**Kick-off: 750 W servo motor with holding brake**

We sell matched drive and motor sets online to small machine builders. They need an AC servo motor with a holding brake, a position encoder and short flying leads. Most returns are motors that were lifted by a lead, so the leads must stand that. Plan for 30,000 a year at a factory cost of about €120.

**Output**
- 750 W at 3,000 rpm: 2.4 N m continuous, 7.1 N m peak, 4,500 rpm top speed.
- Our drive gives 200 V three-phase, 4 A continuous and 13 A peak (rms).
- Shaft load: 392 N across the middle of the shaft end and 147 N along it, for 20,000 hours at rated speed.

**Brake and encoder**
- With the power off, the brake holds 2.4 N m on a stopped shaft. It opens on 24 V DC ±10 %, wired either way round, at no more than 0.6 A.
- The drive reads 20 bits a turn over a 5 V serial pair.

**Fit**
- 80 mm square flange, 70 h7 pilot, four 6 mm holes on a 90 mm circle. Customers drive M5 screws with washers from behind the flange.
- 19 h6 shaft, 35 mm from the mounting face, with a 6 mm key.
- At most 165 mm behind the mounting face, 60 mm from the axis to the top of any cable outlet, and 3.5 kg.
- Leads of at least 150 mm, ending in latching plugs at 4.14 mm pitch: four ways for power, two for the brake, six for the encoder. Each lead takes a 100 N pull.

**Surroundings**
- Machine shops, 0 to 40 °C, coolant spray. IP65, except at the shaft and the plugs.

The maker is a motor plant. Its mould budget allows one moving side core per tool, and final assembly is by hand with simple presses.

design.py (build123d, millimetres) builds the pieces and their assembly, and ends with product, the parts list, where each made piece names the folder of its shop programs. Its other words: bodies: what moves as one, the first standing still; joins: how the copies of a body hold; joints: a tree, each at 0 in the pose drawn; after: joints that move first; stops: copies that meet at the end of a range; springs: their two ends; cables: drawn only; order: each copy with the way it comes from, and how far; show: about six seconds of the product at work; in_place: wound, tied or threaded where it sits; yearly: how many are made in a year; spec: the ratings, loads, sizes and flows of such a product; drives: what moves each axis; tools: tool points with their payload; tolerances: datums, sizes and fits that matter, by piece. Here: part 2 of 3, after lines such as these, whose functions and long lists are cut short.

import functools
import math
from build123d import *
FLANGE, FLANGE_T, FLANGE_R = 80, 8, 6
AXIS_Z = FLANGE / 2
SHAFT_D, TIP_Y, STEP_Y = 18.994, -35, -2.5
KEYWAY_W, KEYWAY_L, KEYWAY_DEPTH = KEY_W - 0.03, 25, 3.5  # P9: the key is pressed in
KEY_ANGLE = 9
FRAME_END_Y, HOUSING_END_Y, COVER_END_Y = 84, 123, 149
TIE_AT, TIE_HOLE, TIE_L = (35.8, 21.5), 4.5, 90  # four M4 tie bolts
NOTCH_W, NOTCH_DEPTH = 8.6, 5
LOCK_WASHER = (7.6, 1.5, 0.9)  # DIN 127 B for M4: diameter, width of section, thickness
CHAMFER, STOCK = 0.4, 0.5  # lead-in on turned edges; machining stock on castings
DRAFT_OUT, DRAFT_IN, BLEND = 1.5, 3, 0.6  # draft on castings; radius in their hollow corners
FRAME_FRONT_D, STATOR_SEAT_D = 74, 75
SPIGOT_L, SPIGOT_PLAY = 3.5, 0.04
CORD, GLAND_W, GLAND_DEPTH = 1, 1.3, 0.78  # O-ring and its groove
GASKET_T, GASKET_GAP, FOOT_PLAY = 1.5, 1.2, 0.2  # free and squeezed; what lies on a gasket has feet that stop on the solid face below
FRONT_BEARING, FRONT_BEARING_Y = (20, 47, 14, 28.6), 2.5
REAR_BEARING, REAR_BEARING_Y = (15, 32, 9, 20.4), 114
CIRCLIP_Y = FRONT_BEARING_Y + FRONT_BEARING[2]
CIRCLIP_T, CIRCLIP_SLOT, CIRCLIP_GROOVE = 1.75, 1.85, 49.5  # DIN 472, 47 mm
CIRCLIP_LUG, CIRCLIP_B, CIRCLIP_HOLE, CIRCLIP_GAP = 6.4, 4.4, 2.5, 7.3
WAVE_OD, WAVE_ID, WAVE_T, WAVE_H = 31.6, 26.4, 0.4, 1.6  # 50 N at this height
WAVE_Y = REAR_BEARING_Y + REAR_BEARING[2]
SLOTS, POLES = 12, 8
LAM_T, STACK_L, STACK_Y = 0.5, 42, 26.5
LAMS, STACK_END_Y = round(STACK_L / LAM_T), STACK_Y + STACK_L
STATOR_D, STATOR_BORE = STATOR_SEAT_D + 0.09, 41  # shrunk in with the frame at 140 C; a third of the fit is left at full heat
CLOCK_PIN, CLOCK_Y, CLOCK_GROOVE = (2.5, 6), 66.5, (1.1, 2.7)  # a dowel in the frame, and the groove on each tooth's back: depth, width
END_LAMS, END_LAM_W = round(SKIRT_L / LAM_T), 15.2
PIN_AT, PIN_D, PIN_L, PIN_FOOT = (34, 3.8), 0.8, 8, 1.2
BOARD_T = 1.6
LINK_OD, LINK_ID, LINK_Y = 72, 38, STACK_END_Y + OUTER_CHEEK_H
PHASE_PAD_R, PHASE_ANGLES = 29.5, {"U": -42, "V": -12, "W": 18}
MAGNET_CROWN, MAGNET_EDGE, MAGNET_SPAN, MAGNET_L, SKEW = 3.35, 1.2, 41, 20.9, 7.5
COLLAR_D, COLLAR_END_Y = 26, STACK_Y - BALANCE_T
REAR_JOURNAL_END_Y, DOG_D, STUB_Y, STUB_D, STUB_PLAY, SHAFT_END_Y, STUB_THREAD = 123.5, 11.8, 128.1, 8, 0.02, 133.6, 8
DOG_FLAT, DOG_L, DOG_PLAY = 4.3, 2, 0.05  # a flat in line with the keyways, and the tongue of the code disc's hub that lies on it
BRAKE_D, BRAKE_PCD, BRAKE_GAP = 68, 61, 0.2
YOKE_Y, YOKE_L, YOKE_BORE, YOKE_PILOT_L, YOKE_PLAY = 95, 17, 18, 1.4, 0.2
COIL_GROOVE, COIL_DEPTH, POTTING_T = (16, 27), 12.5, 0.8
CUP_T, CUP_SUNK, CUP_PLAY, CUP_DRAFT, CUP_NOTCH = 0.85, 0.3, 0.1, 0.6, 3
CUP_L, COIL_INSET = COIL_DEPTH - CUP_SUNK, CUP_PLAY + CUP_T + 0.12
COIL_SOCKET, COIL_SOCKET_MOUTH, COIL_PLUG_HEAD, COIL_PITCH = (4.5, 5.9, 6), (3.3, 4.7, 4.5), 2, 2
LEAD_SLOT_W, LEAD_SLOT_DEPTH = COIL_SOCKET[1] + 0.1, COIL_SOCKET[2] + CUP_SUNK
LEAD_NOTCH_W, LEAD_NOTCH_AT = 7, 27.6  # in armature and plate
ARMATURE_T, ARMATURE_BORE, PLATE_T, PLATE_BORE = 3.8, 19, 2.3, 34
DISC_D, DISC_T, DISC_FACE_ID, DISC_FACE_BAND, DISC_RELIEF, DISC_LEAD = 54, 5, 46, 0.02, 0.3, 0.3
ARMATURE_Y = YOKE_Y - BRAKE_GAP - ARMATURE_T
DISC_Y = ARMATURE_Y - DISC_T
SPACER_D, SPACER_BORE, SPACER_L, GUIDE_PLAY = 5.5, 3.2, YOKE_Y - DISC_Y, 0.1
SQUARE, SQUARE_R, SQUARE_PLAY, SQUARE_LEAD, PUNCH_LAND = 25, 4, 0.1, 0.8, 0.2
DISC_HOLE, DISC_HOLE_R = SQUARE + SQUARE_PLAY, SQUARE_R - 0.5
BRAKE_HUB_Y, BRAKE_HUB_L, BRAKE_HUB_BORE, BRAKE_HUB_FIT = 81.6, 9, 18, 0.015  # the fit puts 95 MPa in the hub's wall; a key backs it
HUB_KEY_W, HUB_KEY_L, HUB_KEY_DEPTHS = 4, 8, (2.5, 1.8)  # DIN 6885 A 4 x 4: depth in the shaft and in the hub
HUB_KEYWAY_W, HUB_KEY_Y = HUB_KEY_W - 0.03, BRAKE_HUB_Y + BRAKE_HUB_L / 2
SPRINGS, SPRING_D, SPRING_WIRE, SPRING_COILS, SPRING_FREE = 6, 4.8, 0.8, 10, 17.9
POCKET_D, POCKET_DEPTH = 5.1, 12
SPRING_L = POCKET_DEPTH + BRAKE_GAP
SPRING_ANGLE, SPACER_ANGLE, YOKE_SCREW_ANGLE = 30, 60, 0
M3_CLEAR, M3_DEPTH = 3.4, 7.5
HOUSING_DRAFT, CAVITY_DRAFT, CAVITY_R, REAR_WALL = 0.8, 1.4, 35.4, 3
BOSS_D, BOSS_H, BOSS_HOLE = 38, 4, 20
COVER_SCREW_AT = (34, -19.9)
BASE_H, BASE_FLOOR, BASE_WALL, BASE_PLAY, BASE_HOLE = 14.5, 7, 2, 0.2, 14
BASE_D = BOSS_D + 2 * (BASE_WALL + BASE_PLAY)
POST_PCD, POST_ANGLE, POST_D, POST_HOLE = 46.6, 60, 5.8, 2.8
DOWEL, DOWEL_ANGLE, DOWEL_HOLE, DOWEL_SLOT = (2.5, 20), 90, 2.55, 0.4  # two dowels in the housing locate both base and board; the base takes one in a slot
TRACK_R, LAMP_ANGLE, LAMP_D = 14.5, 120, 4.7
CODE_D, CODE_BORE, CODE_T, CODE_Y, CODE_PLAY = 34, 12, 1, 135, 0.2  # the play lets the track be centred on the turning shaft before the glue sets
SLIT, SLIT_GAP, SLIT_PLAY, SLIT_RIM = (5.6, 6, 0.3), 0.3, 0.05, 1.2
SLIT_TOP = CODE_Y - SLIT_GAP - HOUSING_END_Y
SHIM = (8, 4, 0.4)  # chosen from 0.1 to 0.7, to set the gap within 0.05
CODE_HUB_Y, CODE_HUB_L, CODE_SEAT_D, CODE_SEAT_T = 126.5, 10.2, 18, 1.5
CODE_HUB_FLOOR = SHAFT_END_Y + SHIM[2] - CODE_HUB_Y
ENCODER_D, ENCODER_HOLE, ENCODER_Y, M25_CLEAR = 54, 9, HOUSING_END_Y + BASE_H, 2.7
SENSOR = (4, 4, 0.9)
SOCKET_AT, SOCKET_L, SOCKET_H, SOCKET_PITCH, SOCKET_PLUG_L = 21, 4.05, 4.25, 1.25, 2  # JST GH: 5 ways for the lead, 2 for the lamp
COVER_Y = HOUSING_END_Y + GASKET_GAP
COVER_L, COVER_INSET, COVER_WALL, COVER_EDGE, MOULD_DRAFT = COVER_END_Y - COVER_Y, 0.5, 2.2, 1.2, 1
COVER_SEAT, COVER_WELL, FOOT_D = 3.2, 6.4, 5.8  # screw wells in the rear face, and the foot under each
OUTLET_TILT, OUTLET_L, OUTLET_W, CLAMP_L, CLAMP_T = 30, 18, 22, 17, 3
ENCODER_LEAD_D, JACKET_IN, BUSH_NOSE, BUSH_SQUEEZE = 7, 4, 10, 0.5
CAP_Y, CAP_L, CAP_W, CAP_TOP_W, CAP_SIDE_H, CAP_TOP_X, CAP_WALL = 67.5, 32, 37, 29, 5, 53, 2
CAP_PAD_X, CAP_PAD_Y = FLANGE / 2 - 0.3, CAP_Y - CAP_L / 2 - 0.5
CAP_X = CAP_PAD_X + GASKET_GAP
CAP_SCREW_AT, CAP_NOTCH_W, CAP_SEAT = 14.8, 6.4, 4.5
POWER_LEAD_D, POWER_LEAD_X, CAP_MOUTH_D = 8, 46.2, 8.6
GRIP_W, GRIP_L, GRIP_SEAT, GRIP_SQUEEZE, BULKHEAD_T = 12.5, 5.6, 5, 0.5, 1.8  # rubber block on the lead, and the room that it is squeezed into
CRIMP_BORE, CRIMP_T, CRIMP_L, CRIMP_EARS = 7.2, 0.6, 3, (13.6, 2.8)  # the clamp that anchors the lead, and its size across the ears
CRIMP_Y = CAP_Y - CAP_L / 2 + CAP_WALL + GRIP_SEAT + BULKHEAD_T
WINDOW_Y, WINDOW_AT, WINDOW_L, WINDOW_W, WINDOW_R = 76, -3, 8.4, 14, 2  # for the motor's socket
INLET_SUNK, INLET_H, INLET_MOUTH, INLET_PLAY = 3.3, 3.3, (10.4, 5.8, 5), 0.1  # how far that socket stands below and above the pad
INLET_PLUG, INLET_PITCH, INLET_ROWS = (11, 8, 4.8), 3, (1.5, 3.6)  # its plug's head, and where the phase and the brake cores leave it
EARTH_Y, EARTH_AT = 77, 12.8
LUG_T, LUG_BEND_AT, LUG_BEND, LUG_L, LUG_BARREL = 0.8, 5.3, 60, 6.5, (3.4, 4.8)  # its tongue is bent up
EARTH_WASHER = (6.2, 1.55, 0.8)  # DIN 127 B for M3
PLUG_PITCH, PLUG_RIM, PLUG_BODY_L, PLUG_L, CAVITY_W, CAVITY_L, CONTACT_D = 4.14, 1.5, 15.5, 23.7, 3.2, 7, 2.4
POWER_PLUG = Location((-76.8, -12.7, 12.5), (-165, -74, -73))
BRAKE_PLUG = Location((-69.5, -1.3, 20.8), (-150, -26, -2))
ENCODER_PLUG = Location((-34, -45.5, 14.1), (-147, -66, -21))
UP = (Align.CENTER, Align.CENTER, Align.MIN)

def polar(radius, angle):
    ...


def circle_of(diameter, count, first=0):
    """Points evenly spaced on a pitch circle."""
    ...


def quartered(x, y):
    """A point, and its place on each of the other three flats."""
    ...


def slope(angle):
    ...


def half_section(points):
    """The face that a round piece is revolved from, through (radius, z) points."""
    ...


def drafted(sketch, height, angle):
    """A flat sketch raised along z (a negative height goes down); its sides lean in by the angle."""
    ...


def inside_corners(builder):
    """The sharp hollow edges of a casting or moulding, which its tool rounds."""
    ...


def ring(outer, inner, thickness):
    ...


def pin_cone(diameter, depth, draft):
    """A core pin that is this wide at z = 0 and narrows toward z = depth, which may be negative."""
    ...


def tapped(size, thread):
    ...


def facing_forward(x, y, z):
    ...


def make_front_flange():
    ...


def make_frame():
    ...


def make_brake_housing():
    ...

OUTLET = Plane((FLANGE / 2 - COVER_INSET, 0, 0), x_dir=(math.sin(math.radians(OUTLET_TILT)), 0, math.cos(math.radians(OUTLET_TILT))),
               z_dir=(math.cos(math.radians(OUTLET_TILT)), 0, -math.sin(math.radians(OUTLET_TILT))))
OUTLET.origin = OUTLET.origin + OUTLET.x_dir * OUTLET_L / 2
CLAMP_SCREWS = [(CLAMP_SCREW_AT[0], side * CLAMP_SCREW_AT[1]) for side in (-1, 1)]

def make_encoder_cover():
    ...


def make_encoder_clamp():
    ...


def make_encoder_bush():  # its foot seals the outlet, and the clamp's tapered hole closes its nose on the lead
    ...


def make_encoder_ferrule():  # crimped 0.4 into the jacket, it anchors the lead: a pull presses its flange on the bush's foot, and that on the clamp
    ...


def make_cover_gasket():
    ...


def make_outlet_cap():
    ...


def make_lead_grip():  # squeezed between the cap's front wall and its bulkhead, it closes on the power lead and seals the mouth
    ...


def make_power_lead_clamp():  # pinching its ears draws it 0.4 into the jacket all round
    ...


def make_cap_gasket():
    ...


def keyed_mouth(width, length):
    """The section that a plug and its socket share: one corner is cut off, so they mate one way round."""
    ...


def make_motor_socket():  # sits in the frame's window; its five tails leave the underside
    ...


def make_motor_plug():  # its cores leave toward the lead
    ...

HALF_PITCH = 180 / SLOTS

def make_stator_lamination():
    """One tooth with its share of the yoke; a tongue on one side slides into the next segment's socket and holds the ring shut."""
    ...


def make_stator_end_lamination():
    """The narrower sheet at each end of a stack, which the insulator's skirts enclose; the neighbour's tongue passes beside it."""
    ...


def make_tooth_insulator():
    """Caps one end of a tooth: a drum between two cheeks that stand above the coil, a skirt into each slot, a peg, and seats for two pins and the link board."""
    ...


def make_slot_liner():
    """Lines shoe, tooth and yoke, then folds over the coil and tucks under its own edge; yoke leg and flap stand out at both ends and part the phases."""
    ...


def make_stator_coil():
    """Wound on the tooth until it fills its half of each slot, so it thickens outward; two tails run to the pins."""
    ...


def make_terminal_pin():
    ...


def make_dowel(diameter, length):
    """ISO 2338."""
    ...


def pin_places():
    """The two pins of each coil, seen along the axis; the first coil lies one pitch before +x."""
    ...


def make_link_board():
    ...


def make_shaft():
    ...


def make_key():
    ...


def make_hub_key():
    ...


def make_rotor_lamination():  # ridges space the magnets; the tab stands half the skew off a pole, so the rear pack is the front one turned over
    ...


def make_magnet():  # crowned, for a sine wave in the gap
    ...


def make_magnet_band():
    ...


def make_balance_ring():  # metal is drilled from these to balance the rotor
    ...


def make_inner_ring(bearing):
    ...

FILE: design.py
def make_outer_ring(bearing):
    with BuildPart() as outer:
        add(ring(bearing[1], bearing[3] + 0.2, bearing[2]))
        chamfer(outer.edges().filter_by(GeomType.CIRCLE).group_by(SortBy.RADIUS)[-1], 0.3)
    return outer.part


def make_circlip():
    outer = CIRCLIP_GROOVE / 2
    reach, across = outer - CIRCLIP_LUG + CIRCLIP_HOLE, CIRCLIP_GAP / 2 + CIRCLIP_HOLE
    turn = math.asin(across / reach)
    with BuildPart() as circlip:
        with BuildSketch() as flat:
            Circle(outer + CIRCLIP_B)
            with Locations((0, -0.2 * CIRCLIP_B)):
                Circle(outer - 0.8 * CIRCLIP_B, mode=Mode.SUBTRACT)
            with Locations(Rot(Z=math.degrees(turn))):
                with Locations((-CIRCLIP_GAP / 4, -outer)):
                    Rectangle(2 * CIRCLIP_HOLE + CIRCLIP_GAP / 2, 2 * CIRCLIP_LUG)
            mirror(about=Plane.YZ)
            Circle(outer, mode=Mode.INTERSECT)
            Rectangle(CIRCLIP_GAP, 2 * outer, align=(Align.CENTER, Align.MAX), mode=Mode.SUBTRACT)
            fillet(flat.vertices(), 0.2 * CIRCLIP_B)
            with Locations(*[(side * across, -reach * math.cos(turn)) for side in (-1, 1)]):
                Circle(CIRCLIP_HOLE / 2, mode=Mode.SUBTRACT)
        extrude(amount=CIRCLIP_T)
    return circlip.part


def make_wave_washer():
    wave = (WAVE_H - WAVE_T) / 2
    rims = [Edge.make_spline([(*polar(d / 2, a), wave + wave * math.cos(math.radians(3 * a))) for a in range(0, 360, 10)], periodic=True) for d in (WAVE_ID, WAVE_OD)]
    with BuildPart() as washer:
        extrude(Face.make_surface_from_curves(*rims), amount=WAVE_T, dir=(0, 0, 1))
    return washer.part


def make_o_ring(bore):
    with BuildPart() as o_ring:
        Torus(o_ring_size(bore) / 2 + CORD / 2, CORD / 2)
    return o_ring.part


def o_ring_size(bore):
    return round(bore - 2 * GLAND_DEPTH, 1)


# ---------------------------------------------------------------- brake

SPACERS, SPRING_POCKETS = circle_of(BRAKE_PCD, 3, SPACER_ANGLE), circle_of(BRAKE_PCD, SPRINGS, SPRING_ANGLE)
YOKE_SCREWS = circle_of(BRAKE_PCD, 3, YOKE_SCREW_ANGLE)


def yoke_blank(stock=0):
    """The pot as it is pressed from iron powder, with stock on its pole faces; the pilot at its back enters the bearing's seat in the housing."""
    pilot, (inner, outer) = (REAR_BEARING[1] - YOKE_PLAY) / 2, COIL_GROOVE
    with BuildPart() as blank:
        revolve(half_section([(YOKE_BORE / 2, -stock), (inner, -stock), (inner, COIL_DEPTH), (outer, COIL_DEPTH), (outer, -stock), (BRAKE_D / 2, -stock),
                              (BRAKE_D / 2, YOKE_L), (pilot, YOKE_L), (pilot, YOKE_L + YOKE_PILOT_L), (YOKE_BORE / 2, YOKE_L + YOKE_PILOT_L)]), Axis.Z)
    return blank.part


def make_brake_yoke():
    with BuildPart() as yoke:
        add(yoke_blank())
        with BuildSketch():
            with Locations(*SPRING_POCKETS):
                Circle(POCKET_D / 2)
        extrude(amount=POCKET_DEPTH, mode=Mode.SUBTRACT)
        with Locations((BRAKE_PCD / 2, 0)):  # seat for the coil's socket
            Box(12, LEAD_SLOT_W, LEAD_SLOT_DEPTH, align=UP, mode=Mode.SUBTRACT)
        with Locations(*SPACERS, *[facing_forward(x, y, YOKE_L) for x, y in YOKE_SCREWS]):
            add(tapped(3, M3_DEPTH), mode=Mode.SUBTRACT)
    return yoke.part


def cup_section(wall, depth):
    """The section of the coil's cup from its mouth to this depth: its outside, or with a wall the room in it."""
    inner, outer, lean = COIL_GROOVE[0] + CUP_PLAY + wall, COIL_GROOVE[1] - CUP_PLAY - wall, depth * slope(CUP_DRAFT)
    return half_section([(inner, 0), (outer, 0), (outer - lean, depth), (inner + lean, depth)])


def cup_room():
    with BuildPart() as room:
        revolve(cup_section(CUP_T, CUP_L - CUP_T), Axis.Z)
        fillet(room.edges().group_by(Axis.Z)[-1].filter_by(GeomType.CIRCLE), 0.25)
        with Locations((COIL_GROOVE[1], 0)):  # notch for the coil's ends
            Box(4 * CUP_T, CUP_NOTCH, CUP_NOTCH, align=UP)
    return room.part


def make_brake_coil_cup():
    """Keeps the winding off the floor and both walls of the yoke's groove."""
    with BuildPart() as cup:
        revolve(cup_section(0, CUP_L), Axis.Z)
        add(cup_room(), mode=Mode.SUBTRACT)
    return cup.part


def make_brake_coil():
    with BuildPart() as coil:
        add(ring(2 * (COIL_GROOVE[1] - COIL_INSET), 2 * (COIL_GROOVE[0] + COIL_INSET), CUP_L - CUP_T - POTTING_T))
        fillet(coil.edges().group_by(Axis.Z)[-1], 0.3)
    return coil.part


def make_coil_potting():
    with BuildPart() as potting:
        revolve(cup_section(CUP_T, POTTING_T), Axis.Z)
    return potting.part


def make_coil_socket():
    """Its mouth lies at z = 0."""
    with BuildPart() as socket:
        Box(*COIL_SOCKET, align=UP)
        extrude(keyed_mouth(*COIL_SOCKET_MOUTH[:2]), amount=COIL_SOCKET_MOUTH[2], mode=Mode.SUBTRACT)
    return socket.part


def make_coil_plug():
    with BuildPart() as plug:
        Box(*COIL_SOCKET[:2], COIL_PLUG_HEAD, align=(Align.CENTER, Align.CENTER, Align.MAX))
        extrude(keyed_mouth(*COIL_SOCKET_MOUTH[:2]), amount=COIL_SOCKET_MOUTH[2])
    return plug.part


def brake_ring(bore, guide):
    """The outline of armature and plate: three slots this wide at the spacers, and a notch in which the coil's plug and wires lie inside the rim."""
    with BuildSketch() as flat:
        Circle(BRAKE_D / 2)
        with PolarLocations((BRAKE_PCD + SPACER_D) / 2, 3, SPACER_ANGLE):
            SlotCenterToCenter(SPACER_D, guide, mode=Mode.SUBTRACT)
        with Locations((LEAD_NOTCH_AT, 0)):
            RectangleRounded(BRAKE_D / 2, LEAD_NOTCH_W, 1, align=(Align.MIN, Align.CENTER), mode=Mode.SUBTRACT)
        Circle(bore / 2, mode=Mode.SUBTRACT)
    return flat.sketch


def make_brake_armature():  # it slides on the spacers, which take its torque
    with BuildPart() as armature:
        extrude(brake_ring(ARMATURE_BORE, SPACER_D + 2 * GUIDE_PLAY), amount=ARMATURE_T)
    return armature.part


def make_brake_plate():
    with BuildPart() as plate:
        extrude(brake_ring(PLATE_BORE, M3_CLEAR), amount=PLATE_T)
    return plate.part


def disc_blank(stock=0):
    """The friction disc as it is pressed in one piece, with stock on its two rubbing faces and in its square."""
    face, rim, web = DISC_FACE_ID / 2, DISC_D / 2, DISC_FACE_ID / 2 - DISC_RELIEF
    with BuildPart() as blank:
        revolve(half_section([(0, DISC_RELIEF), (web, DISC_RELIEF), (face + stock, -stock), (rim, -stock),
                              (rim, DISC_T + stock), (face + stock, DISC_T + stock), (web, DISC_T - DISC_RELIEF), (0, DISC_T - DISC_RELIEF)]), Axis.Z)
        with BuildSketch():
            RectangleRounded(DISC_HOLE - 2 * stock, DISC_HOLE - 2 * stock, DISC_HOLE_R - stock)
        extrude(amount=DISC_T, mode=Mode.SUBTRACT)
    return blank.part


def make_brake_disc():
    with BuildPart() as disc:
        add(disc_blank())
        web = disc.faces().filter_by(Plane.XY).sort_by(Axis.Z)[1]
        chamfer(web.inner_wires()[0].edges(), DISC_LEAD)  # wider than the land on the hub's end, so the two can't meet flat
    return disc.part


def make_brake_hub(bore=BRAKE_HUB_BORE):
    """Its keyway lies in a corner of the square, where the wall is thickest."""
    with BuildPart() as hub:
        with BuildSketch():
            RectangleRounded(SQUARE, SQUARE, SQUARE_R, rotation=45)
        extrude(amount=BRAKE_HUB_L - SQUARE_LEAD)
        with BuildSketch(Plane.XY.offset(BRAKE_HUB_L - SQUARE_LEAD)):  # a lead-in for the disc, behind the flat land that a punch needs
            RectangleRounded(SQUARE - 2 * PUNCH_LAND, SQUARE - 2 * PUNCH_LAND, SQUARE_R - PUNCH_LAND, rotation=45)
        extrude(amount=SQUARE_LEAD, taper=45)
        with BuildSketch():
            Circle(bore / 2)
            RectangleRounded(BRAKE_HUB_BORE / 2 + HUB_KEY_DEPTHS[1], HUB_KEY_W + 0.1, 0.4, align=(Align.MIN, Align.CENTER))
        extrude(amount=BRAKE_HUB_L, mode=Mode.SUBTRACT)
    return hub.part


def make_brake_spacer():
    return ring(SPACER_D, SPACER_BORE, SPACER_L)


def make_brake_spring():
    return ring(SPRING_D, SPRING_D - 2 * SPRING_WIRE, SPRING_L)


# ---------------------------------------------------------------- encoder

POSTS, DOWELS, LAMP_AT = circle_of(POST_PCD, 3, POST_ANGLE), circle_of(POST_PCD, 2, DOWEL_ANGLE), polar(TRACK_R, LAMP_ANGLE)


def base_skirt_room():
    """Under the floor of the encoder base: the socket for the housing's boss, and a gap for the lamp's wires."""
    with BuildPart() as room:
        add(pin_cone(BOSS_D + BASE_PLAY + 0.08, BASE_FLOOR, 0.6))
        with BuildSketch():
            with PolarLocations(BOSS_D / 2, 1, LAMP_ANGLE):
                Rectangle(8, 7)
        extrude(amount=BASE_FLOOR, taper=3)
    return room.part


def base_block():
    with BuildPart() as block:
        with BuildSketch() as outline:
            Circle(BASE_D / 2)
            for count, first in ((3, POST_ANGLE), (2, DOWEL_ANGLE)):
                with PolarLocations(POST_PCD / 2 - 2, count, first):
                    SlotCenterToCenter(4, POST_D)
            fillet([v for v in outline.vertices() if Vector(v).length < POST_PCD / 2 - 1], 1)
        extrude(amount=BASE_H, taper=0.6)
    return block.part


def make_encoder_base():
    floor_top = BASE_FLOOR + BASE_WALL
    with BuildPart() as base:
        add(base_block())
        add(base_skirt_room(), mode=Mode.SUBTRACT)
        with Locations((0, 0, BASE_H)):
            add(pin_cone(BOSS_D, floor_top - BASE_H, MOULD_DRAFT), mode=Mode.SUBTRACT)
        with BuildSketch(Plane.XY.offset(floor_top)):  # a pad over the lamp carries the fixed slit
            with PolarLocations(TRACK_R - SLIT[0] / 2 - SLIT_RIM, 1, LAMP_ANGLE):
                Rectangle(SLIT[0] + 3 * SLIT_RIM, SLIT[1] + 2 * SLIT_RIM, align=(Align.MIN, Align.CENTER))
        extrude(amount=SLIT_TOP - floor_top, taper=MOULD_DRAFT)
        with BuildSketch(Plane.XY.offset(BASE_FLOOR)):
            Circle(BASE_HOLE / 2)
        extrude(amount=BASE_WALL, mode=Mode.SUBTRACT)
        with Locations((*LAMP_AT, BASE_FLOOR)):
            add(pin_cone(LAMP_D + 0.2, SLIT_TOP - BASE_FLOOR, -MOULD_DRAFT), mode=Mode.SUBTRACT)
        with Locations(*[(x, y, BASE_H) for x, y in POSTS]):
            add(pin_cone(POST_HOLE + 0.25, -BASE_H, 0.6), mode=Mode.SUBTRACT)
        with Locations(DOWELS[0]):  # the dowels fit at the foot; the one beside the lamp locates the base
            add(pin_cone(DOWEL_HOLE, BASE_H, -0.6), mode=Mode.SUBTRACT)
        with BuildSketch(mode=Mode.PRIVATE) as slot:  # the other only keeps it from turning
            with PolarLocations(POST_PCD / 2, 1, DOWEL_ANGLE + 180):
                SlotCenterToCenter(DOWEL_SLOT, DOWEL_HOLE)
        add(drafted(slot.sketch, BASE_H, -0.6), mode=Mode.SUBTRACT)
        fillet(inside_corners(base), BLEND)
        with BuildSketch(Plane.XY.offset(SLIT_TOP)):
            with PolarLocations(TRACK_R, 1, LAMP_ANGLE):
                Rectangle(SLIT[0] + SLIT_PLAY, SLIT[1] + SLIT_PLAY)
        extrude(amount=-SLIT[2], mode=Mode.SUBTRACT)
    return base.part


def code_hub_profile():
    """The hub's outside, from the end that goes on the shaft."""
    body, seat, top = (CODE_BORE - CODE_PLAY) / 2, CODE_SEAT_D / 2, CODE_Y - CODE_HUB_Y
    return [(body, 0), (body, top - CODE_SEAT_T), (seat, top - CODE_SEAT_T), (seat, top), (body, top), (body, CODE_HUB_L - 0.3), (body - 0.3, CODE_HUB_L)]


def code_hub_bore():
    """The hub's bore from its mouth to its floor: wide beside the tongue, then a lead-in."""
    bore = STUB_D / 2
    return [(DOG_FLAT - 0.05, 0), (DOG_FLAT - 0.05, DOG_L), (bore, DOG_L + 0.3), (bore, CODE_HUB_FLOOR), (M3_CLEAR / 2, CODE_HUB_FLOOR)]


def make_code_hub():
    with BuildPart() as hub:
        revolve(half_section([*code_hub_profile(), (M3_CLEAR / 2, CODE_HUB_L), *code_hub_bore()[::-1]]), Axis.Z)
        with Locations((DOG_FLAT + DOG_PLAY, 0)):  # leaves the tongue
            Box(CODE_SEAT_D, CODE_SEAT_D, DOG_L, align=(Align.MAX, Align.CENTER, Align.MIN), mode=Mode.SUBTRACT)
    return hub.part


def make_shim():
    return ring(*SHIM)


def make_code_disc():
    return ring(CODE_D, CODE_BORE, CODE_T)


def make_lamp():
    """TO-46 can with a lens; its rim bears on z = 0 and its two pins point to -z."""
    with BuildPart() as lamp:
        Cylinder(LAMP_D / 2, 4.2, align=UP)
        fillet(lamp.edges().group_by(Axis.Z)[-1], 1.2)
        Cylinder(2.7, 0.5, align=(Align.CENTER, Align.CENTER, Align.MAX))
        with GridLocations(0, 2.54, 1, 2):
            Cylinder(0.25, 2, align=(Align.CENTER, Align.CENTER, Align.MAX))
    return lamp.part


def make_chip(size):
    with BuildPart() as chip:
        Box(*size, align=UP)
    return chip.part


def make_encoder_board():
    with BuildPart() as board:
        add(ring(ENCODER_D, ENCODER_HOLE, BOARD_T))
        with Locations(*POSTS):
            Hole(M25_CLEAR / 2)
        with Locations(*DOWELS):
            Hole(DOWEL_HOLE / 2)
    return board.part


def socket_mouth(ways):
    """Depth, width and height."""
    return 3, (ways - 1) * SOCKET_PITCH + 2.6, 3


def make_board_socket(ways):
    with BuildPart() as socket:
        Box(SOCKET_L, (ways - 1) * SOCKET_PITCH + 4.5, SOCKET_H, align=UP)
        with Locations((SOCKET_L / 2, 0, SOCKET_H / 2)):
            Box(*socket_mouth(ways), align=(Align.MAX, Align.CENTER, Align.CENTER), mode=Mode.SUBTRACT)
    return socket.part


def make_board_plug(ways):
    depth, width, height = socket_mouth(ways)
    with BuildPart() as plug:
        with Locations((SOCKET_L / 2, 0, SOCKET_H / 2)):
            Box(depth, width, height, align=(Align.MAX, Align.CENTER, Align.CENTER))
            Box(SOCKET_PLUG_L, width + 1, height + 0.6, align=(Align.MIN, Align.CENTER, Align.CENTER))
    return plug.part


# ---------------------------------------------------------------- plugs and fasteners

def plug_ways(columns):
    return [((k - (columns - 1) / 2) * PLUG_PITCH, row * PLUG_PITCH / 2) for row in (-1, 1) for k in range(columns)]


def make_plug(columns):
    """Two rows of ways: the cores enter at z = 0, the silos point to +z, and the latch lies on +y."""
    width, height = columns * PLUG_PITCH + PLUG_RIM, 2 * PLUG_PITCH + PLUG_RIM
    with BuildPart() as plug:
        with BuildSketch():
            RectangleRounded(width, height, 0.6)
        extrude(amount=PLUG_BODY_L)
        with BuildSketch():
            with Locations(*plug_ways(columns)):
                RectangleRounded(3.6, 3.6, 1.2)
            with Locations(plug_ways(columns)[0]):  # one square silo keys the plug
                Rectangle(3.6, 3.6)
        extrude(amount=PLUG_L)
        with BuildSketch(Plane.YZ):  # the latch rocks on a web: thumb pad behind, hook in front
            top = height / 2
            Polygon((top - 0.2, 8), (top + 1.6, 8), (top + 2, 1), (top + 3.2, 1), (top + 2.8, 9), (top + 2.2, 21), (top + 1.4, 21), (top + 0.4, 19), (top + 1.3, 19),
                    (top + 1.5, 9.6), (top - 0.2, 9.6), align=None)
        extrude(amount=2, both=True)
        with BuildSketch():  # two rails guard it
            with Locations(*[(side * (width / 2 - 0.5), top - 0.5) for side in (-1, 1)] * (columns > 1), (0, 0)):
                Rectangle(0.9, 2.2, align=(Align.CENTER, Align.MIN))
        extrude(amount=PLUG_BODY_L)
        with BuildSketch():
            with Locations(*plug_ways(columns)):
                RectangleRounded(CAVITY_W, CAVITY_W, 0.5)
        extrude(amount=CAVITY_L, mode=Mode.SUBTRACT)
        with Locations(*plug_ways(columns)):
            Hole(CONTACT_D / 2)
    return plug.part


def make_contact():  # a crimp barrel and a pin
    with BuildPart() as contact:
        Cylinder(CONTACT_D / 2, 7, align=UP)
        Cylinder(0.7, PLUG_L - CAVITY_L - 1.5, align=UP)
        fillet(contact.edges().group_by(Axis.Z)[-1], 0.5)
    return contact.part


LUG_TONGUE = Pos(X=LUG_BEND_AT) * Rot(Y=-LUG_BEND)
LUG_MOUTH = LUG_TONGUE * Pos(LUG_L, 0, LUG_BARREL[0] / 2)


def make_earth_lug():
    with BuildPart() as lug:
        with BuildSketch():
            Circle(2.75)
            Rectangle(LUG_BEND_AT, 2.8, align=(Align.MIN, Align.CENTER))
            Circle(1.6, mode=Mode.SUBTRACT)
        extrude(amount=LUG_T)
        with Locations(LUG_TONGUE):
            Box(LUG_L - LUG_BARREL[1] + 0.5, 2.8, LUG_T, align=(Align.MIN, Align.CENTER, Align.MIN))
        with BuildSketch(Plane(LUG_MOUTH * Rot(Y=90))):
            Circle(LUG_BARREL[0] / 2)
            Circle(0.95, mode=Mode.SUBTRACT)
        extrude(amount=-LUG_BARREL[1])
    return lug.part


def make_lock_washer(size=LOCK_WASHER):
    diameter, width, thickness = size
    with BuildPart() as washer:
        add(ring(diameter, diameter - 2 * width, thickness))
        with Locations(Location((diameter / 2, 0, thickness / 2), (30, 0, 0))):
            Box(diameter / 2, 0.3, 4 * thickness, mode=Mode.SUBTRACT)
    return washer.part


def make_cap_screw(size, length):
    """ISO 4762."""
    head, key = {3: (5.5, 2.5), 4: (7, 3)}[size]
    with BuildPart() as screw:
        Cylinder(head / 2, size, align=UP)
        Cylinder(size / 2, length, align=(Align.CENTER, Align.CENTER, Align.MAX))
        ends = screw.edges().filter_by(GeomType.CIRCLE).sort_by(Axis.Z)
        chamfer([ends[0], ends[-1]], size / 10)
        with BuildSketch(Plane.XY.offset(size)):
            RegularPolygon(key / 2, 6, major_radius=False)
        extrude(amount=-0.55 * size, mode=Mode.SUBTRACT)
    return screw.part


def make_pan_screw(size, length):
    """ISO 7045, or a tapping screw with the same head."""
    head, height = {2.2: (4.2, 1.83), 2.5: (5, 2.1), 3: (5.6, 2.4)}[size]
    with BuildPart() as screw:
        Cylinder(head / 2, height, align=UP)
        fillet(screw.edges().group_by(Axis.Z)[-1], height / 2)
        Cylinder(size / 2, length, align=(Align.CENTER, Align.CENTER, Align.MAX))
        chamfer(screw.edges().group_by(Axis.Z)[0], size / 8)
        with BuildSketch(Plane.XY.offset(height)):
            Rectangle(0.55 * head, 0.12 * head)
            Rectangle(0.12 * head, 0.55 * head)
        extrude(amount=-0.55 * height, mode=Mode.SUBTRACT)
    return screw.part


# ---------------------------------------------------------------- places

def station(y, angle=0):
    """On the motor's axis, y behind the mounting face."""
    return Location((0, y, AXIS_Z), (-90, 0, 0)) * Rot(Z=angle)


def from_front(y, points):
    """Screws whose heads look toward the shaft's tip."""
    return [station(y) * facing_forward(*point, 0) for point in points]


def from_rear(y, points):
    return [station(y) * Pos(*point) for point in points]


def on_outlet_side(x, y, across=0):
    return Plane((x, y, AXIS_Z - across), x_dir=(0, 0, -1), z_dir=(1, 0, 0)).location


TEETH = [2 * HALF_PITCH * (k - 1) for k in range(SLOTS)]
STACK_MIDDLE_Y, TURNED_OVER = STACK_Y + STACK_L / 2, Rot(X=180)
MAGNETS = [(STACK_Y + row * (STACK_L - MAGNET_L), KEY_ANGLE + (row - 0.5) * SKEW + 360 * k / POLES) for row in (0, 1) for k in range(POLES)]
MIDDLE_SHEETS = range(END_LAMS, LAMS - END_LAMS)
END_SHEETS = [k for k in range(LAMS) if k not in MIDDLE_SHEETS]
ROTOR_SHEETS = [station(STACK_Y + k * LAM_T, KEY_ANGLE) * (Pos(Z=LAM_T) * TURNED_OVER if k >= LAMS / 2 else Pos()) for k in range(LAMS)]
O_RING_FROM_ROOT = (SPIGOT_L - CHAMFER) / 2
ON_OUTLET = station(COVER_Y) * OUTLET.location
ON_CLAMP = ON_OUTLET * Pos(Z=GASKET_GAP)
ON_EARTH = on_outlet_side(CAP_PAD_X, EARTH_Y, EARTH_AT)
ON_LUG = ON_EARTH * Rot(Z=180)
ON_INLET = on_outlet_side(CAP_PAD_X, WINDOW_Y, WINDOW_AT)

ON_COIL_SOCKET = station(YOKE_Y + CUP_SUNK) * Pos(BRAKE_PCD / 2, 0)
ON_LAMP = station(HOUSING_END_Y + BASE_FLOOR, LAMP_ANGLE) * Pos(TRACK_R, 0)
ON_SOCKET = station(ENCODER_Y + BOARD_T) * Pos(SOCKET_AT, 0)
ON_LAMP_SOCKET = station(ENCODER_Y + BOARD_T, LAMP_ANGLE) * Pos(SOCKET_AT, 0)
POWER_WAYS = [POWER_PLUG * Pos(*way, CAVITY_L) for way in plug_ways(2)]
BRAKE_WAYS = [BRAKE_PLUG * Pos(*way, CAVITY_L) for way in plug_ways(1)]
ENCODER_WAYS = [ENCODER_PLUG * Pos(*way, CAVITY_L) for k, way in enumerate(plug_ways(3)) if k != 3]  # one way is empty

if __name__ == "__main__":
    stator_lamination, rotor_lamination, magnet, balance_ring = make_stator_lamination(), make_rotor_lamination(), make_magnet(), make_balance_ring()
    insulator, liner, coil, pin = make_tooth_insulator(), make_slot_liner(), make_stator_coil(), make_terminal_pin()
    end_lamination, dowel = make_stator_end_lamination(), make_dowel(*DOWEL)
    spacer, spring, contact, lock_washer = make_brake_spacer(), make_brake_spring(), make_contact(), make_lock_washer()
    tie_bolt, brake_screw, cover_screw = make_cap_screw(4, TIE_L), make_cap_screw(3, 16), make_cap_screw(3, 10)
    board_screw, cap_screw, clamp_screw = make_pan_screw(2.5, 20), make_pan_screw(3, 10), make_pan_screw(2.2, 9.5)
    assembly = Compound(children=[
        station(0) * make_front_flange(),  # Front flange-1
        station(FLANGE_T) * make_frame(),  # Frame-1
        station(FRAME_END_Y) * make_brake_housing(),  # Brake housing-1
        station(COVER_Y) * make_encoder_cover(),  # Encoder cover-1
        station(HOUSING_END_Y) * make_cover_gasket(),  # Cover gasket-1
        station(FLANGE_T + O_RING_FROM_ROOT) * make_o_ring(FRAME_FRONT_D),  # Front O-ring-1
        station(FRAME_END_Y - O_RING_FROM_ROOT) * make_o_ring(STATOR_SEAT_D),  # Rear O-ring-1
        *[place * lock_washer for place in from_front(NOTCH_DEPTH, quartered(*TIE_AT))],  # Lock washer
        *[place * tie_bolt for place in from_front(NOTCH_DEPTH - LOCK_WASHER[2], quartered(*TIE_AT))],  # Tie bolt
        *[place * cover_screw for place in from_rear(COVER_Y + COVER_SEAT, quartered(*COVER_SCREW_AT))],  # Cover screw
        station(0, KEY_ANGLE) * make_shaft(),  # Shaft-1
        station(TIP_Y + KEYWAY_L, KEY_ANGLE) * Pos(X=SHAFT_D / 2 - KEYWAY_DEPTH) * make_key(),  # Key-1
        *[place * rotor_lamination for place in ROTOR_SHEETS],  # Rotor lamination
        *[station(y) * balance_ring for y in (COLLAR_END_Y, STACK_END_Y)],  # Balance ring
        *[station(y, angle) * magnet for y, angle in MAGNETS],  # Rotor magnet
        station(STACK_Y) * make_magnet_band(),  # Magnet band-1
        station(FRONT_BEARING_Y) * make_inner_ring(FRONT_BEARING),  # Front bearing inner ring-1
        station(FRONT_BEARING_Y) * make_outer_ring(FRONT_BEARING),  # Front bearing outer ring-1
        station(CIRCLIP_Y) * make_circlip(),  # Circlip-1
        station(REAR_BEARING_Y) * make_inner_ring(REAR_BEARING),  # Rear bearing inner ring-1
        station(REAR_BEARING_Y) * make_outer_ring(REAR_BEARING),  # Rear bearing outer ring-1
        station(WAVE_Y) * make_wave_washer(),  # Wave washer-1
        *[station(STACK_Y + k * LAM_T, tooth) * stator_lamination for tooth in TEETH for k in MIDDLE_SHEETS],  # Stator lamination
        *[station(STACK_Y + k * LAM_T, tooth) * end_lamination for tooth in TEETH for k in END_SHEETS],  # Stator end lamination
        on_outlet_side(STATOR_D / 2 - CLOCK_GROOVE[0] + 0.15, CLOCK_Y) * make_dowel(*CLOCK_PIN),  # Stator dowel-1
        *[place * insulator for tooth in TEETH for place in (station(STACK_Y, tooth) * TURNED_OVER, station(STACK_END_Y, tooth))],  # Tooth insulator
        *[station(STACK_MIDDLE_Y, tooth) * side * liner for tooth in TEETH for side in (Rot(), TURNED_OVER)],  # Slot liner
        *[station(STACK_MIDDLE_Y, tooth) * coil for tooth in TEETH],  # Stator coil
        *[place * pin for pair in pin_places() for place in from_rear(STACK_END_Y + PIN_FOOT, pair)],  # Terminal pin
        station(LINK_Y) * make_link_board(),  # Link board-1
        station(YOKE_Y) * make_brake_yoke(),  # Brake yoke-1
        station(YOKE_Y + CUP_SUNK) * make_brake_coil_cup(),  # Brake coil cup-1
        station(YOKE_Y + CUP_SUNK + POTTING_T) * make_brake_coil(),  # Brake coil-1
        station(YOKE_Y + CUP_SUNK) * make_coil_potting(),  # Coil potting-1
        ON_COIL_SOCKET * make_coil_socket(),  # Coil socket-1
        ON_COIL_SOCKET * make_coil_plug(),  # Coil plug-1
        *[place * spring for place in from_rear(YOKE_Y - BRAKE_GAP, SPRING_POCKETS)],  # Brake spring
        station(ARMATURE_Y) * make_brake_armature(),  # Brake armature-1
        station(DISC_Y, KEY_ANGLE + 45) * make_brake_disc(),  # Brake disc-1
        station(BRAKE_HUB_Y, KEY_ANGLE) * make_brake_hub(),  # Brake hub-1
        station(HUB_KEY_Y, KEY_ANGLE) * Pos(X=BRAKE_HUB_BORE / 2 - HUB_KEY_DEPTHS[0]) * make_hub_key(),  # Hub key-1
        *[place * spacer for place in from_rear(DISC_Y, SPACERS)],  # Brake spacer
        station(DISC_Y - PLATE_T) * make_brake_plate(),  # Brake plate-1
        *[place * brake_screw for place in from_front(DISC_Y - PLATE_T, SPACERS) + from_rear(HOUSING_END_Y, YOKE_SCREWS)],  # Brake screw
        *[place * dowel for place in from_rear(HOUSING_END_Y - REAR_WALL, DOWELS)],  # Encoder dowel
        station(HOUSING_END_Y) * make_encoder_base(),  # Encoder base-1
        ON_LAMP * make_lamp(),  # Encoder lamp-1
        station(SHAFT_END_Y) * make_shim(),  # Encoder shim-1
        station(CODE_HUB_Y, KEY_ANGLE) * make_code_hub(),  # Code disc hub-1
        station(CODE_Y) * make_code_disc(),  # Code disc-1
        station(CODE_HUB_Y + CODE_HUB_L) * make_cap_screw(3, 10),  # Hub screw-1
        station(ENCODER_Y) * make_encoder_board(),  # Encoder board-1
        station(ENCODER_Y - SENSOR[2], LAMP_ANGLE) * Pos(TRACK_R, 0) * make_chip(SENSOR),  # Photo sensor-1
        station(HOUSING_END_Y + SLIT_TOP - SLIT[2], LAMP_ANGLE) * Pos(TRACK_R, 0) * make_chip(SLIT),  # Fixed slit-1
        ON_SOCKET * make_board_socket(5),  # Board socket-1
        ON_SOCKET * make_board_plug(5),  # Board plug-1
        ON_LAMP_SOCKET * make_board_socket(2),  # Lamp socket-1
        ON_LAMP_SOCKET * make_board_plug(2),  # Lamp plug-1
        *[place * board_screw for place in from_rear(ENCODER_Y + BOARD_T, POSTS)],  # Board screw
        ON_OUTLET * make_encoder_bush(),  # Encoder lead bush-1
        ON_OUTLET * TURNED_OVER * make_encoder_ferrule(),  # Encoder lead ferrule-1
        ON_CLAMP * make_encoder_clamp(),  # Encoder lead clamp-1
        *[ON_CLAMP * Pos(*point, CLAMP_T) * clamp_screw for point in CLAMP_SCREWS],  # Clamp screw
        ON_INLET * make_motor_socket(),  # Motor socket-1
        ON_INLET * make_motor_plug(),  # Motor plug-1
        on_outlet_side(CAP_PAD_X, CAP_Y) * make_cap_gasket(),  # Cap gasket-1
        on_outlet_side(CAP_X, CAP_Y) * make_outlet_cap(),  # Outlet cap-1
        on_outlet_side(CAP_X, CAP_Y - CAP_L / 2 + CAP_WALL + (GRIP_SEAT + GRIP_L) / 2) * Rot(X=90) * make_lead_grip(),  # Power lead grommet-1
        on_outlet_side(POWER_LEAD_X, CRIMP_Y) * Rot(X=-90) * make_power_lead_clamp(),  # Power lead clamp-1
        *[on_outlet_side(CAP_X + CAP_SEAT, CAP_Y, side * CAP_SCREW_AT) * cap_screw for side in (-1, 1)],  # Cap screw
        ON_LUG * make_earth_lug(),  # Earth lug-1
        ON_EARTH * Pos(Z=LUG_T) * make_lock_washer(EARTH_WASHER),  # Earth washer-1
        ON_EARTH * Pos(Z=LUG_T + EARTH_WASHER[2]) * make_pan_screw(3, 6),  # Earth screw-1
        POWER_PLUG * make_plug(2),  # Power plug-1
        BRAKE_PLUG * make_plug(1),  # Brake plug-1
        ENCODER_PLUG * make_plug(3),  # Encoder plug-1
        *[way * contact for way in POWER_WAYS],  # Power contact
        *[way * contact for way in BRAKE_WAYS],  # Brake contact
        *[way * contact for way in ENCODER_WAYS],  # Encoder contact
    ])


# ---------------------------------------------------------------- wiring

def point(place, x=0, y=0, z=0):
    return (place * Pos(x, y, z)).position


def way(place, x=0, y=0, z=0):
    return (point(place, x, y, z) - place.position).normalized()


def cable(diameter, finish, stops):
    return {"d": diameter, "finish": finish, "through": [["stator", [round(v, 2) for v in at], [round(v, 3) for v in Vector(heading).normalized()]] for at, heading in stops]}


def run(points, heading):
    """A lead that starts straight along heading and then sweeps smoothly through its points."""
    points = [Vector(p) for p in points]
    legs = [(b - a).normalized() for a, b in zip(points, points[1:])]
    return list(zip(points, [Vector(heading), Vector(heading), *[a + b for a, b in zip(legs[1:], legs[2:])], legs[-1]]))


POWER_LEAD = run([(POWER_LEAD_X, CRIMP_Y + CRIMP_L + 0.2, AXIS_Z), (POWER_LEAD_X, CAP_Y - CAP_L / 2 + 1, AXIS_Z), (49, 37, 39), (53.5, 24, 36.5), (55.5, 12.5, 33), (53.5, 0.5, 27.5), (46, -11, 22.5),
                  (27, -23, 18), (5, -30.5, 17.5), (-17, -30.5, 18.5), (-35, -25, 20.5), (-49, -19, 23), (-58, -15, 22.5), (-66, -12.5, 21)], (0, -1, 0))
ENCODER_LEAD = run([point(ON_OUTLET, z=-JACKET_IN), point(ON_CLAMP, z=CLAMP_T), (58, 118, 40), (61, 86.5, 41.5), (64, 57.5, 45), (64, 36, 45), (60, 17, 42.5), (52.5, 2, 39), (43, -8, 35.5),
                    (30, -14.5, 30), (16, -18.5, 22.5), (0, -22.5, 13.5), (-15, -31.5, 10.5), (-22.5, -38, 9.5)], way(ON_OUTLET, z=1))
CORE_D_POWER, CORE_D_BRAKE, CORE_D_SIGNAL = 1.8, 1.5, 1  # 0.75, 0.3 and 0.14 mm2
TAIL_D_POWER, TAIL_D_BRAKE = 1.5, 1  # 0.75 and 0.14 mm2, in PTFE for 200 C: no core of the lead enters the hot frame
POWER_COLOURS = {"W": "black", "earth": "green", "U": "red", "V": "white"}  # in the order of the plug's ways
SIGNAL_COLOURS = ["white", "black", "black", "light blue", "violet"]  # 5 V, 0 V, shield, and the serial pair


def to_plug(diameter, colour, lead, contact):
    """A bare core from the end of its lead to its contact."""
    (end, heading), mouth, into = lead[-1], point(contact, z=-CAVITY_L), way(contact, z=1)
    return cable(diameter, f"{colour} plastic", [(end, 2 * (mouth - end).normalized() + heading), (mouth, into), (contact.position, into)])


# Each core's place in the end of the power lead (outward, across), in the motor's plug (row, way), and across the underside of its socket
IN_LEAD = {"U": (-0.3, -2.1), "V": (-1.9, -0.9), "W": (-1.7, 1.2), "earth": (1.8, -1), "brake 1": (0.1, 0), "brake 2": (0.6, 1.8)}
IN_PLUG = {"U": (0, -1), "V": (0, 0), "W": (0, 1), "brake 1": (1, -0.5), "brake 2": (1, 0.5)}
UNDER_SOCKET = {"U": -8.5, "V": -6, "W": 2.7, "brake 1": -COIL_PITCH / 2, "brake 2": COIL_PITCH / 2}
TAILS_Y, POWER_BEND, SIGNAL_BEND = LINK_Y + BOARD_T + 1.7, 5.6, 3.3


def into_lead(core):
    outward, across = IN_LEAD[core]
    return POWER_LEAD[0][0] + Vector(outward, 0, -across), (0, -1, 0)


def lead_core(core, diameter, colour):
    """From the motor's plug straight into the power lead."""
    row, place = IN_PLUG[core]
    return cable(diameter, f"{colour} plastic", [(point(ON_INLET, place * INLET_PITCH, -INLET_PLUG[1] / 2, INLET_H + INLET_ROWS[row]), (0, -1, 0)), into_lead(core)])


def earth_core():
    """Up from its lug and round over the motor's plug: with 7 mm of slack it is the last core to go taut."""
    mouth, up = point(ON_LUG * LUG_MOUTH), way(ON_LUG * LUG_MOUTH, x=1)
    crest = mouth + up * 0.4 + Vector(POWER_BEND - polar(POWER_BEND, LUG_BEND)[0], 0, polar(POWER_BEND, LUG_BEND)[1])
    return cable(CORE_D_POWER, "green plastic", [(mouth - up * 3, up), (mouth, up), (crest, (0, 0, 1)), (crest + Vector(0, -POWER_BEND, POWER_BEND), (0, -1, 0)), into_lead("earth")])


def into_socket(core):
    return Vector(CAP_PAD_X - INLET_SUNK, TAILS_Y, AXIS_Z - UNDER_SOCKET[core]), (1, 0, 0)


def phase_tail(phase):
    pad = point(station(LINK_Y + BOARD_T + TAIL_D_POWER / 2), *polar(PHASE_PAD_R, PHASE_ANGLES[phase]))
    chord = (into_socket(phase)[0] - pad).normalized()
    return cable(TAIL_D_POWER, f"{POWER_COLOURS[phase]} plastic", [(pad, 2 * chord.X * chord - Vector(1, 0, 0)), into_socket(phase)])


def brake_tail(core):
    """From the coil's plug forward through the notches of armature and plate, and round to the motor's socket."""
    plug = point(ON_COIL_SOCKET, 0, UNDER_SOCKET[core], -COIL_PLUG_HEAD)
    return cable(TAIL_D_BRAKE, "yellow plastic", [(plug, (0, -1, 0)), ((plug.X, TAILS_Y + SIGNAL_BEND, plug.Z), (0, -1, 0)),
                                                   ((plug.X + SIGNAL_BEND, TAILS_Y, plug.Z), (1, 0, 0)), into_socket(core)])


def coil_end(side):
    """A sleeved end of the brake's winding, through the cup's notch to its socket."""
    socket = point(ON_COIL_SOCKET, -COIL_SOCKET[0] / 2, side * COIL_PITCH / 2, CUP_NOTCH / 2)
    return cable(0.6, "yellow plastic", [((COIL_GROOVE[1] - COIL_INSET, socket.Y, socket.Z), (1, 0, 0)), (socket, (1, 0, 0))])


def lamp_wire(side, colour):
    """From the lamp's pin out under the base's wall, and up round the board's edge into its plug."""
    across, out, inward = side * SOCKET_PITCH / 2, way(ON_LAMP, x=1), way(ON_LAMP, x=-1)
    plug, pin = point(ON_LAMP_SOCKET, SOCKET_L / 2 + SOCKET_PLUG_L, across, SOCKET_H / 2), point(ON_LAMP, 0.25, side * 1.27, -1.6)
    bend = Vector(0, SIGNAL_BEND, 0)
    low, reach = Vector(plug.X, pin.Y, plug.Z), out * (SIGNAL_BEND + 0.5)
    return cable(0.6, f"{colour} plastic", [(pin, out), (low, out), (low + reach + bend, (0, 1, 0)), (plug + reach - bend, (0, 1, 0)), (plug, inward)])


def signal_core(k, colour):
    """From the board's plug to the outlet, with a hairpin of slack: the cover lifts off far enough to pull the plug."""
    across, plug, bend = (k - 2) * SOCKET_PITCH, SOCKET_AT + SOCKET_L / 2 + SOCKET_PLUG_L, SIGNAL_BEND
    first, last, turn = bend + (4 - k) * SOCKET_PITCH, bend + k * SOCKET_PITCH, 17
    upper, x = ENCODER_Y + BOARD_T + SOCKET_H / 2, plug + first
    lower = upper - 2 * bend
    stops = [((plug, upper, across), (1, 0, 0)), ((x, upper, across + first), (0, 0, -1)), ((x, upper, turn), (0, 0, -1)), ((x, upper - bend, turn + bend), (0, -1, 0)),
             ((x, lower, turn), (0, 0, 1)), ((x, lower, last - across), (0, 0, 1)), ((x + last, lower, -across), (1, 0, 0))]
    return cable(CORE_D_SIGNAL, f"{colour} plastic", [*[((x, y, AXIS_Z - off), heading) for (x, y, off), heading in stops], (point(ON_OUTLET, 0, across, -JACKET_IN), way(ON_OUTLET, z=1))])


# ---------------------------------------------------------------- product

def copies(name, count, first=1):
    return [f"{name}-{k}" for k in range(first, first + count)]


def put(names, heading, travel):
    return {"put": [names] if isinstance(names, str) else names, "from": list(heading), "travel": travel}


def radial(angle):
    return [round(v, 4) for v in way(station(0, angle), x=1)]


REAR, FRONT, SIDE = (0, 1, 0), (0, -1, 0), (1, 0, 0)
OUT_OF_OUTLET = [round(v, 4) for v in way(ON_OUTLET, z=1)]
ROTOR_STACK = copies("Rotor lamination", LAMS)
ROTOR_PACKS = {"front pack": ROTOR_STACK[:LAMS // 2], "rear pack": ROTOR_STACK[LAMS // 2:]}
FRONT_RINGS, REAR_RINGS = [[f"{end} bearing {ring} ring-1" for ring in ("inner", "outer")] for end in ("Front", "Rear")]


def bonded(stack):
    """The sheets of a pack: the die stacks them as it blanks them, and their bonding varnish is baked before the pack is handled."""
    return [[a, b, "glue"] for a, b in zip(stack, stack[1:])]


def stacked(stack):
    return [{"put": stack[:1]}, *[put(name, REAR, 3) for name in stack[1:]]]


def segment(k):
    """The copies of one wound tooth: its stack, insulators, liners, pins and coil."""
    ends, middle = [copies(name, len(sheets), k * len(sheets) + 1) for name, sheets in (("Stator end lamination", END_SHEETS), ("Stator lamination", MIDDLE_SHEETS))]
    return ends[:END_LAMS] + middle + ends[END_LAMS:], *[copies(name, 2, 2 * k + 1) for name in ("Tooth insulator", "Slot liner", "Terminal pin")], f"Stator coil-{k + 1}"


def segment_joins(k):
    stack, insulators, liners, pins, coil = segment(k)
    return [*bonded(stack),
            [stack[0], "Frame-1", "glue"],  # the heated frame is shrunk over the whole stack, which carries the torque; resin follows
            [insulators[0], stack[0], "glue"], [insulators[1], stack[-1], "glue"], *[[coil, other, "glue"] for other in insulators + liners],  # impregnating resin
            *[join for pin in pins for join in ([pin, insulators[1], "press"], [coil, pin, "solder"], [pin, "Link board-1", "solder"])]]


def segment_steps(k):
    stack, insulators, liners, pins, coil = segment(k)
    return {"group": f"wound tooth {k + 1}", "steps": [
        *stacked(stack), put(insulators[0], FRONT, 6), put(insulators[1], REAR, 6), put(liners[0], radial(TEETH[k] + 90), 10), put(liners[1], radial(TEETH[k] - 90), 10),
        put(pins, REAR, 8), {"put": [coil], "in_place": "wound"}]}


def made(folder, material, finish, **more):
    return {"folder": folder, "material": material, "finish": finish, **more}


def bought(name, material, finish, grams, **more):
    return {"bought": name, "material": material, "finish": finish, "grams": grams, **more}


def fits(*seats):
    """The round faces of a piece that are held to a band about their drawn size: diameter, place along the axis, band."""
    return {"features": [{"at": [0, 0, z], "d": diameter, "size": band} for diameter, z, band in seats]}


def plug_pieces(use, ways, rating, grams):
    name = f"{ways}-way latching plug with crimp pins, Mini-Universal MATE-N-LOK, {rating}"
    return {f"{use} plug": bought(name, "PA6", "#ecebe0 plastic", grams), f"{use} contact": bought(name, "brass", "tin", 0.2)}


SILVER, BLACK = "#c6c9c7 paint", "#1c1c1e plastic"
BOARD_CONNECTOR, LAMP_CONNECTOR = [f"JST GH {ways}-way board socket with keyed plug, 1 A" for ways in (5, 2)]
MOTOR_CONNECTOR = "5-way panel socket with tails and keyed, latching angled plug, 400 V 9 A, 150 C"
COIL_CONNECTOR = "2-way socket with keyed, latching plug, 2 mm pitch, 100 V 2 A, 150 C"
FRONT_BALLS, REAR_BALLS = "BEARING 6204-2RS C3, 20 x 47 x 14", "BEARING 6002-2RS C3, 15 x 32 x 9"

product = {
    "name": "AC servo motor 750 W with brake and encoder",
    "yearly": 30000,
    "pieces": {
        "Front flange": made("front_flange", "aluminium A380", "aluminium"),
        "Frame": made("frame", "aluminium 6063-T6", SILVER),
        "Brake housing": made("brake_housing", "aluminium A380", SILVER),
        "Encoder cover": made("encoder_cover", "PBT-GF30 V0", BLACK),
        "Cover gasket": made("cover_gasket", "rubber NBR", "black rubber"),
        "Encoder lead clamp": made("encoder_clamp", "PBT-GF30 V0", BLACK),
        "Encoder lead bush": made("encoder_bush", "rubber NBR", "black rubber"),
        "Outlet cap": made("outlet_cap", "PBT-GF30 V0", BLACK),
        "Cap gasket": made("cap_gasket", "rubber NBR", "grey rubber"),
        "Power lead grommet": made("lead_grip", "rubber NBR", "black rubber"),
        "Shaft": made("shaft", "steel C45", "bright steel"),
        "Rotor lamination": made("rotor_lamination", "electrical steel M400-50A", "steel"),
        "Balance ring": made("balance_ring", "brass C260", "brass"),
        "Stator lamination": made("stator_lamination", "electrical steel M400-50A", "steel"),
        "Stator end lamination": made("stator_end_lamination", "electrical steel M400-50A", "steel"),
        "Tooth insulator": made("tooth_insulator", "PBT-GF30 V0", "#e6dcc0 plastic"),
        "Link board": made("link_board", "FR4", "green"),
        "Brake yoke": made("brake_yoke", "sintered steel", "zinc steel"),  # soft-magnetic iron powder
        "Brake coil cup": made("brake_coil_cup", "PBT-GF30 V0", "#e6dcc0 plastic"),
        "Brake armature": made("brake_armature", "mild steel S235", "nickel"),
        "Brake plate": made("brake_plate", "steel DC01", "nickel"),
        "Brake disc": made("brake_disc", "bakelite", "#4a3a2a plastic"),  # aramid-filled phenolic friction compound, static friction 0.35 at least
        "Brake hub": made("brake_hub", "sintered steel", "blackened steel"),
        "Brake spacer": made("brake_spacer", "stainless steel 303", "stainless steel"),
        "Brake spring": made("brake_spring", "spring steel", "steel"),
        "Encoder base": made("encoder_base", "PPS-GF40", BLACK),
        "Code disc hub": made("code_hub", "aluminium 6061-T6", "aluminium"),
        "Encoder board": made("encoder_board", "FR4", "green"),
        "Key": bought("square-ended parallel key DIN6885 B 6 x 6 x 22, steel C45", "steel C45", "bright steel", 6.2),
        "Hub key": bought("parallel key DIN6885 A 4 x 4 x 8, steel C45", "steel C45", "bright steel", 0.9),
        "Rotor magnet": bought("neodymium arc magnet N48SH, nickel plated", "neodymium", "nickel", 5.3),
        # band, coils, liners and potting are wound, cut or poured by the maker; what is bought is the tape, wire, aramid sheet and resin
        "Magnet band": bought("glass-fibre banding tape with epoxy, wound on", "glass fibre", "#d9cf9a plastic", 2.4),
        "Stator coil": bought("motor winding, 57 turns of 0.71 enamelled copper wire, 200 V 4 A", "copper", "copper", 23),
        "Slot liner": bought("aramid slot paper 0.2, creased", "paper", "#f0e6c8 plastic", 0.25),
        "Terminal pin": bought("knurled and tinned terminal pin 0.8 x 8", "brass", "tin", 0.03),
        "Brake coil": bought("brake solenoid winding, 1150 turns of 0.25 self-bonding enamelled copper wire, 24 V 10.5 W", "copper", "copper", 69),
        "Coil potting": bought("epoxy potting resin", "epoxy resin", "black plastic", 2),
        "Front bearing inner ring": bought(FRONT_BALLS, "bearing steel 100Cr6", "bright steel", 30),
        "Front bearing outer ring": bought(FRONT_BALLS, "bearing steel 100Cr6", "bright steel", 76),
        "Rear bearing inner ring": bought(REAR_BALLS, "bearing steel 100Cr6", "bright steel", 9),
        "Rear bearing outer ring": bought(REAR_BALLS, "bearing steel 100Cr6", "bright steel", 21),
        "Circlip": bought("bore circlip DIN 472 47 x 1.75, groove 49.5 x 1.85", "spring steel", "blackened spring steel", 6.5, flexible=True),
        "Wave washer": bought("wave spring washer for a 32 mm bearing, 31.6 x 26.4 x 0.4, 3 high when free, 50 N", "spring steel", "bright steel", 0.7, flexible=True),
        "Front O-ring": {"bought": f"ORING {int(o_ring_size(FRAME_FRONT_D))}x{CORD}", "material": "rubber NBR"},
        "Rear O-ring": {"bought": f"ORING {int(o_ring_size(STATOR_SEAT_D))}x{CORD}", "material": "rubber NBR"},
        "Code disc": bought("glass code disc 34 x 12, 512 lines with index and commutation tracks", "glass", "clear", 2),
        "Encoder shim": bought("shim washer DIN 988 4 x 8 x 0.4", "stainless steel", "stainless steel", 0.1),
        "Fixed slit": bought("glass slit reticle for a 512-line code disc", "glass", "clear", 0.03),
        "Encoder lamp": bought("infrared LED 850 nm with collimating lens, TO-46, 20 mA", "steel", "gold", 0.3),
        "Photo sensor": bought("photodiode array with differential amplifiers for optical encoders, QFN-16, 3.3 V, 125 C", "epoxy", "black plastic", 0.05),
        "Board socket": bought(BOARD_CONNECTOR, "PA6", "#e6dcc0 plastic", 0.2),
        "Board plug": bought(BOARD_CONNECTOR, "PA6", "white plastic", 0.1),
        "Lamp socket": bought(LAMP_CONNECTOR, "PA6", "#e6dcc0 plastic", 0.1),
        "Lamp plug": bought(LAMP_CONNECTOR, "PA6", "white plastic", 0.05),
        "Motor socket": bought(MOTOR_CONNECTOR, "PPS-GF40", BLACK, 1.2),
        "Motor plug": bought(MOTOR_CONNECTOR, "PPS-GF40", BLACK, 1.2),
        "Coil socket": bought(COIL_CONNECTOR, "PPS-GF40", "#e6dcc0 plastic", 0.2),
        "Coil plug": bought(COIL_CONNECTOR, "PPS-GF40", "white plastic", 0.2),
        "Power lead clamp": bought("two-ear crimp ring for an 8 mm cable, 3 wide, stainless", "stainless steel 304", "stainless steel", 0.5),
        "Encoder lead ferrule": bought("flanged crimp ferrule for a 7 mm cable, 3 long, flange 11.5, tinned brass", "brass", "tin", 0.5),
        **plug_pieces("Power", 4, "600 V 9 A", 1.3), **plug_pieces("Brake", 2, "24 V 1 A", 0.8), **plug_pieces("Encoder", 6, "5 V", 1.9),
        "Earth lug": bought("bare crimp ring terminal M3, angled, 0.5-1.5 mm2, for the earth", "copper, tinned", "tin", 0.4),
        "Lock washer": bought("spring lock washer M4, DIN 127 B, 4.1 x 7.6 x 0.9", "spring steel", "blackened steel", 0.2),
        "Earth washer": bought("spring lock washer M3, DIN 127 B, 3.1 x 6.2 x 0.8", "spring steel", "zinc steel", 0.1),
        "Stator dowel": {"bought": "ISO2338 {}x{}".format(*CLOCK_PIN)},
        "Encoder dowel": {"bought": "ISO2338 {}x{}".format(*DOWEL)},
        "Tie bolt": {"bought": f"ISO4762 M4x{TIE_L}", "finish": "blackened steel"},
        "Cover screw": {"bought": "ISO4762 M3x10", "finish": "blackened steel"},
        "Brake screw": {"bought": "ISO4762 M3x16"},
        "Hub screw": {"bought": "ISO4762 M3x10"},
        "Board screw": {"bought": "ISO7045 M2.5x20"},
        "Cap screw": {"bought": "ISO7045 M3x10", "finish": "blackened steel"},
        "Clamp screw": {"bought": "TAPPING 2.2x9.5", "finish": "blackened steel"},
        "Earth screw": {"bought": "ISO7045 M3x6"},
    },
    "bodies": {
        "stator": ["Front flange-1"],
        # the brake disc turns with the rotor, but floats along the hub's square by a share of the brake's gap
        "rotor": ["Shaft-1", "Key-1", *ROTOR_STACK, *copies("Balance ring", 2), *copies("Rotor magnet", 2 * POLES), "Magnet band-1", "Front bearing inner ring-1",
                  "Rear bearing inner ring-1", "Brake hub-1", "Hub key-1", "Brake disc-1", "Code disc hub-1", "Code disc-1", "Encoder shim-1", "Hub screw-1"],
        "armature": ["Brake armature-1"],
    },
